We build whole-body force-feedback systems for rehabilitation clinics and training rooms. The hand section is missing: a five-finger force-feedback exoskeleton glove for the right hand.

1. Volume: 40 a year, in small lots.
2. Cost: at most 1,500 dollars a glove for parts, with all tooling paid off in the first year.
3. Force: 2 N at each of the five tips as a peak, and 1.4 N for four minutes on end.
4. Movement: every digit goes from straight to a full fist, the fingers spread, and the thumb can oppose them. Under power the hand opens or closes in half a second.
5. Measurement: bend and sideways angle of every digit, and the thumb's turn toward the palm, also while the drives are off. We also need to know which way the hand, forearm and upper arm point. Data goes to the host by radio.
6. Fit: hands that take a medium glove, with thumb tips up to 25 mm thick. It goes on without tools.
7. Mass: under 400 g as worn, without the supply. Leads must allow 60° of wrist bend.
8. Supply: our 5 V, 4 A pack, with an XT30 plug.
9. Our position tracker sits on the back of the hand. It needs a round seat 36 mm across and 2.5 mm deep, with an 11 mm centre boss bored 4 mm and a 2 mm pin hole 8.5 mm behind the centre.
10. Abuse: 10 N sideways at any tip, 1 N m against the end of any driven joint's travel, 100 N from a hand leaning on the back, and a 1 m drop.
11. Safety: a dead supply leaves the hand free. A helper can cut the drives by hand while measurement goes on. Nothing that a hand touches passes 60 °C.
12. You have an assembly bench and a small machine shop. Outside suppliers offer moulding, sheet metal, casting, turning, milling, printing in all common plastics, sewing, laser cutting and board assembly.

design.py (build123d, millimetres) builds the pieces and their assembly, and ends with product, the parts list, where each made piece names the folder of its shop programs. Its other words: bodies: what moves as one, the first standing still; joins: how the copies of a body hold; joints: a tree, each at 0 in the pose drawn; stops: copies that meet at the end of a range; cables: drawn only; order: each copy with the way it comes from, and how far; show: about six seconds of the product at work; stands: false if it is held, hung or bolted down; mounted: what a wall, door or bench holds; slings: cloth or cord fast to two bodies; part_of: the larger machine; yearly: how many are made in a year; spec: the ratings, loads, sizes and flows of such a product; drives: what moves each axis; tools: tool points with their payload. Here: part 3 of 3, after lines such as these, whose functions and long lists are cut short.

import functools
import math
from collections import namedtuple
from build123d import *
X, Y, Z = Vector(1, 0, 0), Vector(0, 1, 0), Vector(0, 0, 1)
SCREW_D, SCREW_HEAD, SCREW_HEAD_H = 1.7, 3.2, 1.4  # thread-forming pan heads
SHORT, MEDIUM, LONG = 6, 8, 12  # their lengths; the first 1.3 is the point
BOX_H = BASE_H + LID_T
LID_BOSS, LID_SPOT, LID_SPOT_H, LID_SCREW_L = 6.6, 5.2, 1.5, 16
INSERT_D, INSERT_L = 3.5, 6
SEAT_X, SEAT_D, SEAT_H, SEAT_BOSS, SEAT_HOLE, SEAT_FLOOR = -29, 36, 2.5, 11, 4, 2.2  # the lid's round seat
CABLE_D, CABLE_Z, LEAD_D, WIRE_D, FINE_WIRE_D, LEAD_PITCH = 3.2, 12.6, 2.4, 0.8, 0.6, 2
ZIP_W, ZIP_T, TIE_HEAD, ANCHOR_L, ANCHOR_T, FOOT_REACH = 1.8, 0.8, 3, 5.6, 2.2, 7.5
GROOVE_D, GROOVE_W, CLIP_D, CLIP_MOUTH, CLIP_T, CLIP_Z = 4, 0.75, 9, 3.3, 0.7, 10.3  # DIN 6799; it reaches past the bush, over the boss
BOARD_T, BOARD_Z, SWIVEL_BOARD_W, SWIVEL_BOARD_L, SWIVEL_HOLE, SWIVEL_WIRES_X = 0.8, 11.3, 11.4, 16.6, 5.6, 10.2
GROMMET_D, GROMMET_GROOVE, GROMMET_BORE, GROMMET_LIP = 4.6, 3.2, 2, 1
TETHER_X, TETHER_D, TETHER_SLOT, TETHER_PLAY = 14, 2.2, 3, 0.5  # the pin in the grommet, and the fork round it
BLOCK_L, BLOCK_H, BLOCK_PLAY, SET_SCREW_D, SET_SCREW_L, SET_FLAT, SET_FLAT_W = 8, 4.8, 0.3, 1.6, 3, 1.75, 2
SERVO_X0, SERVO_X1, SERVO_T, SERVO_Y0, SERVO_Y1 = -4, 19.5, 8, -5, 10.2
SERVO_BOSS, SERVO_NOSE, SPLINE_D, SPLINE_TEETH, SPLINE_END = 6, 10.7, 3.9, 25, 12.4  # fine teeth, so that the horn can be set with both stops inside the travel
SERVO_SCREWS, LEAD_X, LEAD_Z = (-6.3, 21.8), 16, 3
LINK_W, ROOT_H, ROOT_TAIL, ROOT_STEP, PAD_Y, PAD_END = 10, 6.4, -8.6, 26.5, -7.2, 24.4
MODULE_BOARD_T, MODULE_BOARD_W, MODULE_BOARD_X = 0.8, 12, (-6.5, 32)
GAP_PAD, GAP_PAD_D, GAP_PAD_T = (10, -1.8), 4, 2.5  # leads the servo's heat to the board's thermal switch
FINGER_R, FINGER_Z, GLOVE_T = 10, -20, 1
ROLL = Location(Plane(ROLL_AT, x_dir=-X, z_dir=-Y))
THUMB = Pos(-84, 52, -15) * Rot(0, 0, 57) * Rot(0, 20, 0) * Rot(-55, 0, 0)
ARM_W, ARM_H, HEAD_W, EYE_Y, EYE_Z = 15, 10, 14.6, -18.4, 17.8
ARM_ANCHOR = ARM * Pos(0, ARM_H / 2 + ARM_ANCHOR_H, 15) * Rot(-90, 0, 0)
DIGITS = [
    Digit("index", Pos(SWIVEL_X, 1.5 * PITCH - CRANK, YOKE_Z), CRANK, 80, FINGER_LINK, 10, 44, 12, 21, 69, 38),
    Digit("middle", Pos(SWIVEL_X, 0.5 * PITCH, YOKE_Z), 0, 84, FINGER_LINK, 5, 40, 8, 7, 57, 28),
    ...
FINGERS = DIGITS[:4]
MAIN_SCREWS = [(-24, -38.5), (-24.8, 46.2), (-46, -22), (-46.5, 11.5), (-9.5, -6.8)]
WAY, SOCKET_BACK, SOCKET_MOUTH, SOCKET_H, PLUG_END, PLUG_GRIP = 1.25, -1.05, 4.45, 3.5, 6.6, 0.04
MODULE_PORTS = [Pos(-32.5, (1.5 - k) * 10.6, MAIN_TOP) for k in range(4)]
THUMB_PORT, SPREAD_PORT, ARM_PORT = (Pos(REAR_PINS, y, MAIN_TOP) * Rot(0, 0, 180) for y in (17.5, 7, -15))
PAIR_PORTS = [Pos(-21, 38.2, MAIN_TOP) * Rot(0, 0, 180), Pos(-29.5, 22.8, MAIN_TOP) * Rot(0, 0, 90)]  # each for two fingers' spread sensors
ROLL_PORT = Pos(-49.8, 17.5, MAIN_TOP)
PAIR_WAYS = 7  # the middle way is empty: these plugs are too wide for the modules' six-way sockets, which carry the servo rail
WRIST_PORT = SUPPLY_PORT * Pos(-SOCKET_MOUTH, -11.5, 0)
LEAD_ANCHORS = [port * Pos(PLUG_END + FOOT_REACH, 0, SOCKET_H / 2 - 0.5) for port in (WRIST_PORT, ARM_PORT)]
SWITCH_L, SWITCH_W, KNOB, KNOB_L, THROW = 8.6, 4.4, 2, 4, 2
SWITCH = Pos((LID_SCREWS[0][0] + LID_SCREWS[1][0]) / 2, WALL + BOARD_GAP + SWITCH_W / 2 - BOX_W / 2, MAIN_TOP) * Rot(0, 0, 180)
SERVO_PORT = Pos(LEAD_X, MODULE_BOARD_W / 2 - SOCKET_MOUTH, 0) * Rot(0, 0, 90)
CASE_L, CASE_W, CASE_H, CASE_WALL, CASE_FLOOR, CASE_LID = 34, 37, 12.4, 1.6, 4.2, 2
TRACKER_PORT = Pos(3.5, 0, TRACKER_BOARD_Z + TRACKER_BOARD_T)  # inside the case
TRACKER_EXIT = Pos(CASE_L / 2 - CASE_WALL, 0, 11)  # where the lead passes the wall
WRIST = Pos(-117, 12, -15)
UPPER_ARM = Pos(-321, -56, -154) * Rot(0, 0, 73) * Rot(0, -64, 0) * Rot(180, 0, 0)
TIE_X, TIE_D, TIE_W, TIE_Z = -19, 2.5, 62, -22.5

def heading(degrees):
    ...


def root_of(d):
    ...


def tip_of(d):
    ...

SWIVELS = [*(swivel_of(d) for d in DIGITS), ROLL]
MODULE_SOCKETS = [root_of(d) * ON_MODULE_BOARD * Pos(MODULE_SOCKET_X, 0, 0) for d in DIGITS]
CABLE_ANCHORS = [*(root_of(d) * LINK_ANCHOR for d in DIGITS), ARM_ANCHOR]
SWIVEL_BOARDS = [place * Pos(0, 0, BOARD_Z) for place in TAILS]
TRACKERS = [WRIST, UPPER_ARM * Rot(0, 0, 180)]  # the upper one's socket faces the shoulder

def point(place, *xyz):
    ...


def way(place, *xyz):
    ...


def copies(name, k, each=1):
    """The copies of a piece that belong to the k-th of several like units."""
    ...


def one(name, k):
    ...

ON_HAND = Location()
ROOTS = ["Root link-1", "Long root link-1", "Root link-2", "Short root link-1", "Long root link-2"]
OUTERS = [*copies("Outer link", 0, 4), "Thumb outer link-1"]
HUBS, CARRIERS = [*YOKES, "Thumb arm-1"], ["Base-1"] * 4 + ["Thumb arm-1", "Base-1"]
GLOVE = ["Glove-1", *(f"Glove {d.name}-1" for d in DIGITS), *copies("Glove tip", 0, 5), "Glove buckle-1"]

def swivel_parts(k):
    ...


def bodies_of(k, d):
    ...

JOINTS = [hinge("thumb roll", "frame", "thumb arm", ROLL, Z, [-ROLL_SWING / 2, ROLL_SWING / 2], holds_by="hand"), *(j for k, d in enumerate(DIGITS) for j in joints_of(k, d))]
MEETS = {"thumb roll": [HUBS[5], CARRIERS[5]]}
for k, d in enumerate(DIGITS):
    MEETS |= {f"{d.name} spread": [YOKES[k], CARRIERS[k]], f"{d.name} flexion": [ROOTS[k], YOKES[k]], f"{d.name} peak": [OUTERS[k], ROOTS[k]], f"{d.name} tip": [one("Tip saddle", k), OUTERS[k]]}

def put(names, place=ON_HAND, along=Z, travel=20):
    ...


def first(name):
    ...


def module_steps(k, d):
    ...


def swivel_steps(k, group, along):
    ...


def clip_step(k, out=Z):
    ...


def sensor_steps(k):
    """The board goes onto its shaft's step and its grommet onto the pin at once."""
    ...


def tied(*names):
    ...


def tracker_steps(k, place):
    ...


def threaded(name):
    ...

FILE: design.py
ORDER = [
    *(step for k, d in enumerate(DIGITS) for step in module_steps(k, d)),
    {"group": "thumb unit", "steps": [
        first("Thumb arm-1"), put("Bush-5", THUMB, -Z, 12), *swivel_steps(4, "@thumb module", X - 0.2 * Z), clip_step(4),
        *sensor_steps(4), tied("Wire tie-1")]},
    {"group": "controller", "steps": [
        first("Main board-1"), put(copies("Module socket", 1, 5)), put(copies("Data socket", 1, 2)), put(copies("Spread socket", 0, 2)), put(copies("Sensor socket", 0, 2)),
        put("Supply socket-1"), put(["Stop switch-1", "Stop switch knob-1"])]},
    *(step for k, place in enumerate(TRACKERS) for step in tracker_steps(k, place)),
    first("Base-1"), put(copies("Insert", 0, 4), along=-Z), put(copies("Bush", 0, 4), along=-Z), put("Bush-6", ROLL, -Z, 30),
    *(step for k, d in enumerate(FINGERS) for step in (*swivel_steps(k, f"@{d.name} module", -Z), clip_step(k), *sensor_steps(k))),
    *swivel_steps(5, "@thumb unit", X), clip_step(5, -Y), *sensor_steps(5),
    put("Hand plate-1", along=-Z), put(copies("Plate screw", 0, 3), travel=25), put("@controller", travel=25), put(copies("Main board screw", 0, len(MAIN_SCREWS))),
    *({"put": [name], "path": [[3.5 * v for v in way(port, *X)], [20 * v for v in way(port, *Z)]]}
      for name, port in [*zip(copies("Spread plug", 0, 2), PAIR_PORTS), ("Sensor plug-2", ROLL_PORT), *zip(copies("Module plug", 1, 5), MODULE_PORTS)]),
    tied(*copies("Cable tie", 0, 4)), put("Lid-1"), put(copies("Lid screw", 0, 4), travel=25),
    *(put(one("Module plug", k), MODULE_SOCKETS[k], X, 8) for k in range(5)), put(["Module plug-10", "Sensor plug-1"], along=-X, travel=10), tied(*copies("Anchor tie", 0, 6)),
    put("Pad-1", along=-Z, travel=10), put(GLOVE, along=-Z, travel=120),
    # The hook tapes come already sewn to their straps, and the loops to the glove; here they are threaded and pressed shut
    threaded("Palm strap-1"), threaded("Palm tape-1"), *(threaded(name) for name in copies("Tip loop", 0, 5)),
    threaded("Lead tie-1"), threaded("Lead tie-2"),
    put("@tracker 1", WRIST), threaded("Wrist band-1"), put("Wrist tape-1", along=-Z - Y, travel=40),
    put("@tracker 2", UPPER_ARM), threaded("Arm band-1"), {"put": ["Arm tape-1"], "in_place": "wound"}, put("Arm tail-1", UPPER_ARM, -Z, 40),
    put("Data plug-3", WRIST_PORT, X, 10), put("Data plug-4", ARM_PORT, X, 10), tied(*copies("Foot tie", 0, 2))]

def via(body, place, at, along):
    return [body, point(place, *at), way(place, *along)]


PLUG_BACK = (PLUG_END, 0, SOCKET_H / 2)


def out_of(body, socket):
    return via(body, socket, PLUG_BACK, X)


def into(body, socket):
    return via(body, socket, PLUG_BACK, -X)


def three_wires(*points, colours=("black", "#c8501e", "red"), d=WIRE_D):
    """Three single wires side by side; each point ends in the step from one wire to the next."""
    return [dict(d=d, finish=f"{colour} plastic", through=[via(body, place, Vector(at) + k * step, along) for body, place, at, along, step in points])
            for k, colour in enumerate(colours, -1)]


def over(body, place, along=X):
    """Along the bar of an anchor, from end to end."""
    return [via(body, place, along * (end * ANCHOR_L / 2), along) for end in (-1, 1)]


def service_loop(k, lean, radius):
    """From a module's plug over its anchor, round, and back over its link."""
    body = f"{DIGITS[k].name} root"
    turn = CABLE_ANCHORS[k] * Pos(ANCHOR_L / 2, 0, 0) * Rot(-lean, 0, 0)
    return [out_of(body, MODULE_SOCKETS[k]), *over(body, CABLE_ANCHORS[k]), via(body, turn, (radius, radius, 0), Y), via(body, turn, (0, 2 * radius, 0), -X)]


def spread_lead(k, port, half, *bends):
    """From a finger's swivel board over its grommet, under the main board by these bends (place, heading), and up round its edge into half of a plug."""
    board, y, loop = SWIVEL_BOARDS[k], half * (PAIR_WAYS - 3) / 2 * WAY, 2.3
    return three_wires(
        ("frame", board, (SWIVEL_WIRES_X, 0, BOARD_T), Z, LEAD_PITCH * Y), ("frame", board, (SWIVEL_WIRES_X + 2, 0, BOARD_T + 1.9), X, LEAD_PITCH * Y),
        ("frame", board, (SWIVEL_BOARD_L, 0, BOARD_T + 1.9), X, WAY * Y), *(("frame", ON_HAND, at, heading(a), WIRE_D * heading(a + 90)) for at, a in bends),
        *(("frame", port, (PLUG_END + out, y, SOCKET_H / 2 - down), along, WAY * Y) for out, down, along in ((0, 2 * loop, X), (loop, loop, Z), (0, 0, -X))), d=FINE_WIRE_D)


def from_tracker(k):
    return [out_of("frame", TRACKERS[k] * TRACKER_PORT), *(via("frame", TRACKERS[k] * TRACKER_EXIT, (x, 0, 0), X) for x in (-1, CASE_WALL))]


# Supply rails
#   +5V    outside pack, 5 V 4 A, through the XT30 socket and a 4 A fuse, which a reversed or wrong pack blows through the clamp diode
#   VSERVO +5V behind a MOSFET that closes in 1.4 ms (1.2 A into the rail's capacitors); the controller's enable reaches it through the
#          stop switch, so either cuts all five servos. Each servo (0.8 A at stall) has a resettable fuse of 0.75 A for its 1 A plugs.
#   +3V3   regulator on the main board, 0.1 A: controller, radio, eleven angle sensors, three nine-axis inertial sensors, five shunt amplifiers
# Each six-way module cable carries VSERVO, the servo's return to its shunt, its pulse, +3V3, the flexion sensor's wiper and ground.
# The servo's own lead plugs into the module board, whose thermal switch grounds the pulse when the servo is hot. Each swivel's sensor has three
# wires (ground, wiper, +3V3): the fingers' go in pairs into two seven-way plugs inside the box; the thumb's spread and its roll have a plug each.
# Each tracker has a four-way I2C lead. The host is reached by radio. There are no brakes.
SLEEVE = dict(d=CABLE_D, finish="black plastic")
SERVICE_LOOPS = [(-48, 17), (-35, 17), (22, 18), (22, 15)]  # lean and radius; each is long enough for a fist at full spread
CABLES = [
    *({**SLEEVE, "through": [*service_loop(k, *loop), *(via("frame", ON_HAND, (x, port.position.Y, CABLE_Z), -X) for x in (1, -16)), into("frame", port)]}
      for k, (port, loop) in enumerate(zip(MODULE_PORTS, SERVICE_LOOPS))),
    {**SLEEVE, "through": [*service_loop(4, 10, 16), *over("thumb arm", ARM_ANCHOR), via("thumb arm", ON_HAND, (-73.5, 31, 11), (0.15, -1, -0.15)), into("frame", THUMB_PORT)]},
    *(wire for d in DIGITS for wire in three_wires(*((f"{d.name} root", root_of(d), (LEAD_X, y, z), along, WAY * X) for y, z, along in (
        (SERVO_Y0, LEAD_Z, Z - Y), (-6.1, ROOT_H, Z), (-5.2, 10.6, Z), (-7.6, 13, -Y), (-10, 10.6, -Z),
        (PAD_Y - MODULE_BOARD_T - SOCKET_H / 2, SERVO_PORT.position.Y + PLUG_END, -Z))), colours=("#c8501e", "red", "black"))),
    *spread_lead(0, PAIR_PORTS[0], -1, ((-23.6, 29, 6.6), 90), ((-23.6, 36.5, 6.3), 90)),
    *spread_lead(1, PAIR_PORTS[0], 1, ((-29.2, 21, 4), 75), ((-23.6, 31.8, 3.6), 80)),
    *spread_lead(2, PAIR_PORTS[1], -1, ((-31, -14.6, 5.6), 140), ((-34, -5, 4.5), 90), ((-32.4, 17, 5.4), 75)),
    *spread_lead(3, PAIR_PORTS[1], 1, ((-24, -24.5, 6.4), 180), ((-38.2, -12, 4.5), 90), ((-35.6, 17, 5.4), 80)),
    *three_wires(
        ("frame", SWIVEL_BOARDS[5], (SWIVEL_WIRES_X, 0, BOARD_T), Z, LEAD_PITCH * Y), ("frame", SWIVEL_BOARDS[5], (SWIVEL_WIRES_X + 2, 2, BOARD_T + 2.3), X + Y, WAY * heading(110)),
        ("frame", ON_HAND, (-37, 21, 12.4), -Y, WIRE_D * (Z + X)), ("frame", ROLL_PORT, PLUG_BACK, -X, -WAY * Y), d=FINE_WIRE_D),
    *three_wires(
        ("thumb arm", SWIVEL_BOARDS[4], (SWIVEL_WIRES_X, 0, BOARD_T), Z, LEAD_PITCH * Y), *(("thumb arm", THUMB, (0, y, EYE_Z), -Y, WIRE_D * X) for y in (EYE_Y + 3.5, EYE_Y - 1)),
        ("thumb arm", ON_HAND, (-70, 45, 21), (0.3, -1, 0), X), ("frame", ON_HAND, (-73, 17, 16), (-0.1, -1, -0.5), X), ("frame", SPREAD_PORT, PLUG_BACK, -X, -WAY * Y)),
    # Both trackers' leads cross the wrist with slack for 70 degrees of bend
    dict(d=LEAD_D, finish="yellow plastic", through=[
        *from_tracker(0), *(via("frame", ON_HAND, at, along) for at, along in (
            ((-88, 0, 2), (0.3, -1, 0.35)), ((-87, -24, 12), (-0.2, -1, 0.3)), ((-90, -43, 15), (0, -1, 0)), ((-78, -54, 12), (1, 0.1, -0.3)))),
        *over("frame", LEAD_ANCHORS[0], -X), into("frame", WRIST_PORT)]),
    dict(d=LEAD_D, finish="yellow plastic", through=[
        *from_tracker(1), via("frame", UPPER_ARM, (-30, 16, 3), (0, 0.8, -0.6)), via("frame", UPPER_ARM, (-4, 45, -22), (1, 0.35, -0.35)),
        via("frame", UPPER_ARM, (42, 57, -28), (1, 0.25, 0.2)), via("frame", UPPER_ARM, (104, 82, 0), (1, 0.7, 0.5)), via("frame", ON_HAND, (-180, 8, -12), (1, 0.75, 0)),
        via("frame", WRIST, (TIE_X - 1, TIE_W / 2 - 1.5, TIE_Z), (1, 0.55, -0.1)), via("frame", ON_HAND, (-116, 49, -26), (0.8, 0, 1)),
        via("frame", ON_HAND, (-100, 28, 10), (0.2, -1, 0.7)), via("frame", ON_HAND, (-97, -8, 20), (0.2, -1, 0)), via("frame", ON_HAND, (-84, -19, 15), (1, 0, -0.5)),
        *over("frame", LEAD_ANCHORS[1], -X), into("frame", ARM_PORT)])]

WHITE, BLACK = "#f1eedc plastic", "#1d1d1f plastic"  # the powders' own colours
SERVO = f"sub-micro coreless servo 23.5x8 without lugs, 5 V, 0.25 N m, metal gears 250:1, 180 degrees of travel, {SPLINE_TEETH}-tooth spline, with potentiometer, limp without pulses"
BEARING = "flanged ball bearing F683, 3x7x2"
SENSOR = "rotary potentiometer 10k, Murata SV01A103"
STOP_SWITCH = "slide switch, right-angle SPDT, 50 V 0.3 A"


def printed(folder, finish):
    return dict(folder=folder, material="PA12", finish=finish)


def cloth(folder, colour):
    return dict(folder=folder, material="fabric", finish=f"{colour} fabric")


def screw(length):
    return dict(bought=f"TAPPING {SCREW_D}x{length}", finish="blackened steel")


def connector(kind, ways, grams):
    return dict(bought=f"Molex PicoBlade 1.25 {kind}, {ways}-way, 1 A", material="PA6", finish="#f4f1e6 plastic", grams=grams)


def glove(grams):
    return dict(bought="knitted full-finger glove, right hand, size M", material="fabric", finish="#141416 fabric", grams=grams)


def grip(angles, roll, seconds):
    turns = {"thumb roll": roll}
    for d, (spread, flexion, included, nail) in zip(DIGITS, angles):
        turns |= {f"{d.name} spread": spread - d.spread, f"{d.name} flexion": flexion - d.flexion, f"{d.name} peak": included - d.included,
                  f"{d.name} tip": nail + included - flexion - (d.nail + d.included - d.flexion)}
    return {"move": turns, "seconds": seconds}


SHOW = [
    grip([(14, -25, 50, 15), (3, -30, 44, 10), (-10, -32, 30, 10), (-22, -10, 23, 12), (-7, -18, 36, 19)], -15, 1.3),
    grip([(-4, 43, 88, 120), (-1, 44, 90, 120), (2, 43, 89, 120), (5, 44, 76, 115), (8, 11, 39, 52)], 15, 1.4),
    grip([(-4, 62, 96, 155), (-1, 62, 94, 155), (2, 62, 97, 155), (5, 67, 88, 155), (13, -2, 32, 38)], 10, 1.2),
    grip([(4, 50, 92, 125), (2, -6, 57, 35), (-10, -12, 41, 30), (-22, 0, 30, 25), (11, 17, 63, 55)], 5, 1.4),
    grip([(d.spread, d.flexion, d.included, d.nail) for d in DIGITS], 0, 1)]

product = {
    "name": "Force-feedback hand exoskeleton glove",
    "yearly": 40,
    "pieces": {
        "Base": printed("base", BLACK), "Lid": printed("lid", BLACK), "Hand plate": printed("hand_plate", BLACK), "Thumb arm": printed("thumb_arm", BLACK),
        "Tracker case": printed("tracker_case", BLACK), "Tracker lid": printed("tracker_lid", BLACK),
        "Yoke": printed("yoke", WHITE), "Index yoke": printed("index_yoke", WHITE), "Little yoke": printed("little_yoke", WHITE),
        "Yoke cap": dict(folder="yoke_cap", material="aluminium 6061-T6", finish="#f1eedc paint"),
        "Root link": printed("root_link", WHITE), "Long root link": printed("long_root_link", WHITE), "Short root link": printed("short_root_link", WHITE), "Keeper": printed("keeper", WHITE),
        "Outer link": printed("outer_link", WHITE), "Thumb outer link": printed("thumb_outer_link", WHITE), "Tip saddle": printed("saddle", WHITE),
        "Swivel shaft": dict(folder="swivel_shaft", material="stainless steel 303", finish="stainless steel"),
        "Idler pin": dict(folder="idler_pin", material="stainless steel 303", finish="stainless steel"),
        "Hinge pin": dict(folder="hinge_pin", material="stainless steel 303", finish="blackened steel"),
        "Peak pin": dict(folder="peak_pin", material="stainless steel 303", finish="blackened steel"),
        "Trunnion bracket": dict(folder="trunnion_bracket", material="aluminium 6061-T6", finish="aluminium"),
        "Trunnion bush": dict(folder="trunnion_bush", material="acetal (POM)", finish="white plastic"),
        "Bush": dict(folder="bush", material="acetal (POM)", finish="white plastic"),
        **{name: dict(folder=name.lower().replace(" ", "_"), material="FR4", finish="green plastic") for name in ("Main board", "Module board", "Swivel board", "Tracker board")},
        "Pad": dict(folder="pad", material="foam", finish="black foam"),
        "Tracker face": dict(folder="tracker_face", material="PET", finish="white plastic"),
        "Palm strap": cloth("palm_strap", "#27407e"), "Wrist band": cloth("wrist_band", "#1c55b4"), "Arm band": cloth("arm_band", "#1c55b4"),
        **{name: cloth(name.lower().replace(" ", "_"), "#1a1a1a") for name in ("Palm tape", "Wrist tape", "Arm tape", "Arm tail", "Tip loop")},
        "Lead tie": dict(bought="elastic cord loop 2.5 mm", material="rubber", finish="black rubber", grams=1),
        **{name: dict(bought="cable tie 1.8 x 60", material="PA6", finish="black plastic", grams=0.05) for name in ("Cable tie", "Wire tie", "Anchor tie", "Foot tie")},
        "Gap pad": dict(bought=f"thermal gap pad {GAP_PAD_D} x {GAP_PAD_T}, 3 W/mK", material="silicone", finish="grey rubber", grams=0.08),
        "Grommet": dict(bought=f"silicone damping grommet, bore {GROMMET_BORE}, for a {TETHER_SLOT} mm hole in {BOARD_T} mm board", material="silicone", finish="black rubber", grams=0.04),
        "Idler bearing outer ring": dict(bought=BEARING, material="steel", finish="steel", grams=0.3), "Idler bearing inner ring": dict(bought=BEARING, material="steel", finish="steel", grams=0.07),
        "Glove": glove(9), "Glove tip": glove(0.5), **{f"Glove {d.name}": glove(1.2) for d in DIGITS},
        "Glove buckle": {**glove(0.7), "material": "PA6", "finish": "#2a2a2a plastic"},
        "Servo": dict(bought=SERVO, material="aluminium", finish="aluminium", grams=7.8),
        "Servo output": dict(bought=SERVO, material="steel", finish="steel", grams=0.6, threads=[dict(male=False, d=2, pitch=0.4, **{"from": [0, SPLINE_END, 0], "to": [0, SPLINE_END - 4.5, 0]})]),
        "Servo horn": dict(bought=f"aluminium servo horn, {SPLINE_D} mm spline, {SPLINE_TEETH} teeth", material="aluminium", finish="aluminium", grams=0.2),
        **{name: dict(bought=SENSOR, material="PA6", finish="black plastic", grams=0.28) for name in ("Swivel sensor", "Flexion sensor")},
        **{name: dict(bought=SENSOR, material="PA6", finish="white plastic", grams=0.06) for name in ("Swivel sensor rotor", "Flexion sensor rotor")},
        "Module socket": connector("header", 6, 0.25), "Data socket": connector("header", 4, 0.2), "Sensor socket": connector("header", 3, 0.15), "Servo socket": connector("header", 3, 0.15),
        "Module plug": connector("plug", 6, 0.2), "Data plug": connector("plug", 4, 0.15), "Sensor plug": connector("plug", 3, 0.1), "Servo plug": connector("plug", 3, 0.1),
        "Spread socket": connector("header", PAIR_WAYS, 0.3), "Spread plug": connector("plug", PAIR_WAYS, 0.2),
        "Supply socket": dict(bought="power connector Amass XT30PW-M, 15 A", material="PA6", finish="yellow plastic", grams=1.2),
        "Stop switch": dict(bought=STOP_SWITCH, material="steel", finish="steel", grams=0.5), "Stop switch knob": dict(bought=STOP_SWITCH, material="PA6", finish="black plastic", grams=0.05),
        "Cap screw": screw(LONG), "Plate screw": screw(MEDIUM), "Tracker screw": screw(MEDIUM), "Servo screw": screw(MEDIUM),
        **{name: screw(SHORT) for name in ("Keeper screw", "Module board screw", "Main board screw")},
        # Both are set with a medium threadlocker
        "Horn screw": dict(bought="ISO7045 M2x4", finish="steel"), "Set screw": dict(bought=f"ISO4026 M{SET_SCREW_D}x{SET_SCREW_L}", finish="blackened steel"),
        "Lid screw": dict(bought=f"ISO7380 M2.5x{LID_SCREW_L}", finish="blackened steel"),
        "Insert": dict(bought=f"INSERT M2.5x{INSERT_L}"), "E-clip": dict(bought=f"DIN6799 {GROOVE_D}")},
    "bodies": {
        "frame": ["Base-1"], "stop knob": ["Stop switch knob-1"],
        "thumb arm": ["Thumb arm-1", *swivel_parts(5), "Wire tie-1", "Bush-5", "Swivel board-5", "Grommet-5", "Swivel sensor-5", "Anchor tie-6"],
        **{name: parts for k, d in enumerate(DIGITS) for name, parts in bodies_of(k, d).items()}},
    "joins": [
        *([one("Bush", k), carrier, "press"] for k, carrier in enumerate(CARRIERS)),
        *([one("Swivel shaft", k), hub, "press"] for k, hub in enumerate(HUBS)),
        *([one("E-clip", k), one("Swivel shaft", k), "snap"] for k in range(len(SWIVELS))),
        *([name, "Base-1", "press"] for name in copies("Insert", 0, 4)),  # knurled, and melted in with a hot tip
        *(join for k in range(5) for join in (
            [one("Peak pin", k), ROOTS[k], "press"], [one("Hinge pin", k), one("Tip saddle", k), "press"],
            *([one(name, k), one("Module board", k), "solder"] for name in ("Flexion sensor", "Module socket", "Servo socket")))),
        *([name, "Main board-1", "solder"] for name in [*copies("Spread socket", 0, 2), *copies("Module socket", 1, 5), *copies("Data socket", 1, 2), *copies("Sensor socket", 0, 2), "Supply socket-1", "Stop switch-1"]),
        *(join for k, carrier in enumerate(CARRIERS) for join in (
            [one("Swivel sensor", k), one("Swivel board", k), "solder"], [one("Grommet", k), carrier, "press"], [one("Grommet", k), one("Swivel board", k), "press"])),
        # A film of elastic, silicone-free adhesive fills the D bore of each rotor, so that no sensor has lost motion; it shears off for repair
        *([one(rotor, k), one(shaft, k), "glue"] for rotor, shaft, places in (("Swivel sensor rotor", "Swivel shaft", SWIVELS), ("Flexion sensor rotor", "Idler pin", DIGITS)) for k in range(len(places))),
        *(join for k in range(2) for join in ([one("Data socket", k), one("Tracker board", k), "solder"], [one("Tracker face", k), one("Tracker lid", k), "glue"])),
        # The plugs hold by their friction latches and pull out by hand
        *([one(f"{kind} plug", k), one(f"{kind} socket", k), "press"] for kind, count in (("Module", 10), ("Data", 4), ("Servo", 5), ("Spread", 2), ("Sensor", 2)) for k in range(count)),
        *([one("Anchor tie", k), carrier, "tie"] for k, carrier in enumerate([*ROOTS, "Thumb arm-1"])), *([name, "Base-1", "tie"] for name in copies("Foot tie", 0, 2)),
        ["Pad-1", "Hand plate-1", "glue"], ["Palm strap-1", "Hand plate-1", "tie"], ["Palm strap-1", "Glove-1", "tie"],
        # Each band runs through its case's tunnel and is whip-stitched to both slotted ears, so that the case can't slide
        ["Wrist band-1", "Tracker case-1", "sew"], ["Arm band-1", "Tracker case-2", "sew"],
        # Each loop's start is bar-tacked to the glove's fingertip; it runs through the saddle's eye and straps the saddle to the nail
        *([one("Tip loop", k), one("Glove tip", k), "sew"] for k in range(5)),
        *(join for k in range(5) for join in ([GLOVE[k + 1], one("Glove tip", k), "sew"], [GLOVE[k + 1], "Glove-1", "sew"])), ["Glove buckle-1", "Glove-1", "sew"],
        # A tape is sewn to one end of its strap; on the other end it holds by its hooks
        ["Palm tape-1", "Palm strap-1", "sew"], ["Wrist tape-1", "Wrist band-1", "sew"], ["Arm tape-1", "Arm band-1", "sew"], ["Arm tail-1", "Arm tape-1", "sew"]],
    "joints": [*JOINTS, dict(name="stop switch", type="slide", on="frame", moves="stop knob", at=point(SWITCH), axis=way(SWITCH, *X), range=[-THROW, 0], holds_by=["Stop switch-1", "Stop switch knob-1"])],
    "stops": [dict(joint=j["name"], at=end, between=MEETS[j["name"]]) for j in JOINTS for end in j["range"]],
    "slings": [[f"Glove {d.name}-1", "frame", f"{d.name} tip"] for d in DIGITS],
    # The 2 N at a fingertip are a peak: along the outer link they take up to 0.17 N m, and at stall a servo gives 3 N there.
    # Its rated torque gives 1.4 N, for four minutes on end or for half of the time; then its case is at 50 C.
    # The controller sets the force and limits the heat by each servo's current; the module's thermal switch lets a hot servo go limp without it.
    "drives": [dict(joint=f"{d.name} flexion", by=[one("Servo output", k), one("Servo", k)], rated=0.12, peak=0.25, speed=500) for k, d in enumerate(DIGITS)],
    "tools": [dict(on=one("Tip saddle", k), at=point(tip_of(d), 0, 0, FINGER_Z + FINGER_R), payload_kg=0.2) for k, d in enumerate(DIGITS)],
    "cables": CABLES,
    "order": ORDER,
    "show": SHOW,
    "stands": False,
    "part_of": "whole-body force-feedback system",
    "mounted": ["Glove-1", "Wrist band-1", "Arm band-1", "Lead tie-1", "Lead tie-2"],  # they are worn: the wearer's hand and arm carry them
    "spec": {
        "grams": 340,  # an estimate: 280 on the hand and 30 for each tracker with its band
        "volts": 5, "watts": 20, "use": "handheld, worn", "drop_mm": 1000,
        # A finger's full side force, at its tip, against its spread stop; its full force against a flexion stop; and a hand leaning on the lid
        "loads": [*(dict(on=OUTERS[k], newtons=10, way=way(root_of(d), *Y), at=point(tip_of(d))) for k, d in enumerate(DIGITS)),
                  *(dict(joint=f"{d.name} flexion", newton_metres=1) for d in DIGITS),
                  dict(on="Lid-1", newtons=100, way=way(ON_HAND, *-Z), at=point(ON_HAND, SEAT_X, 0, BOX_H))]},
}
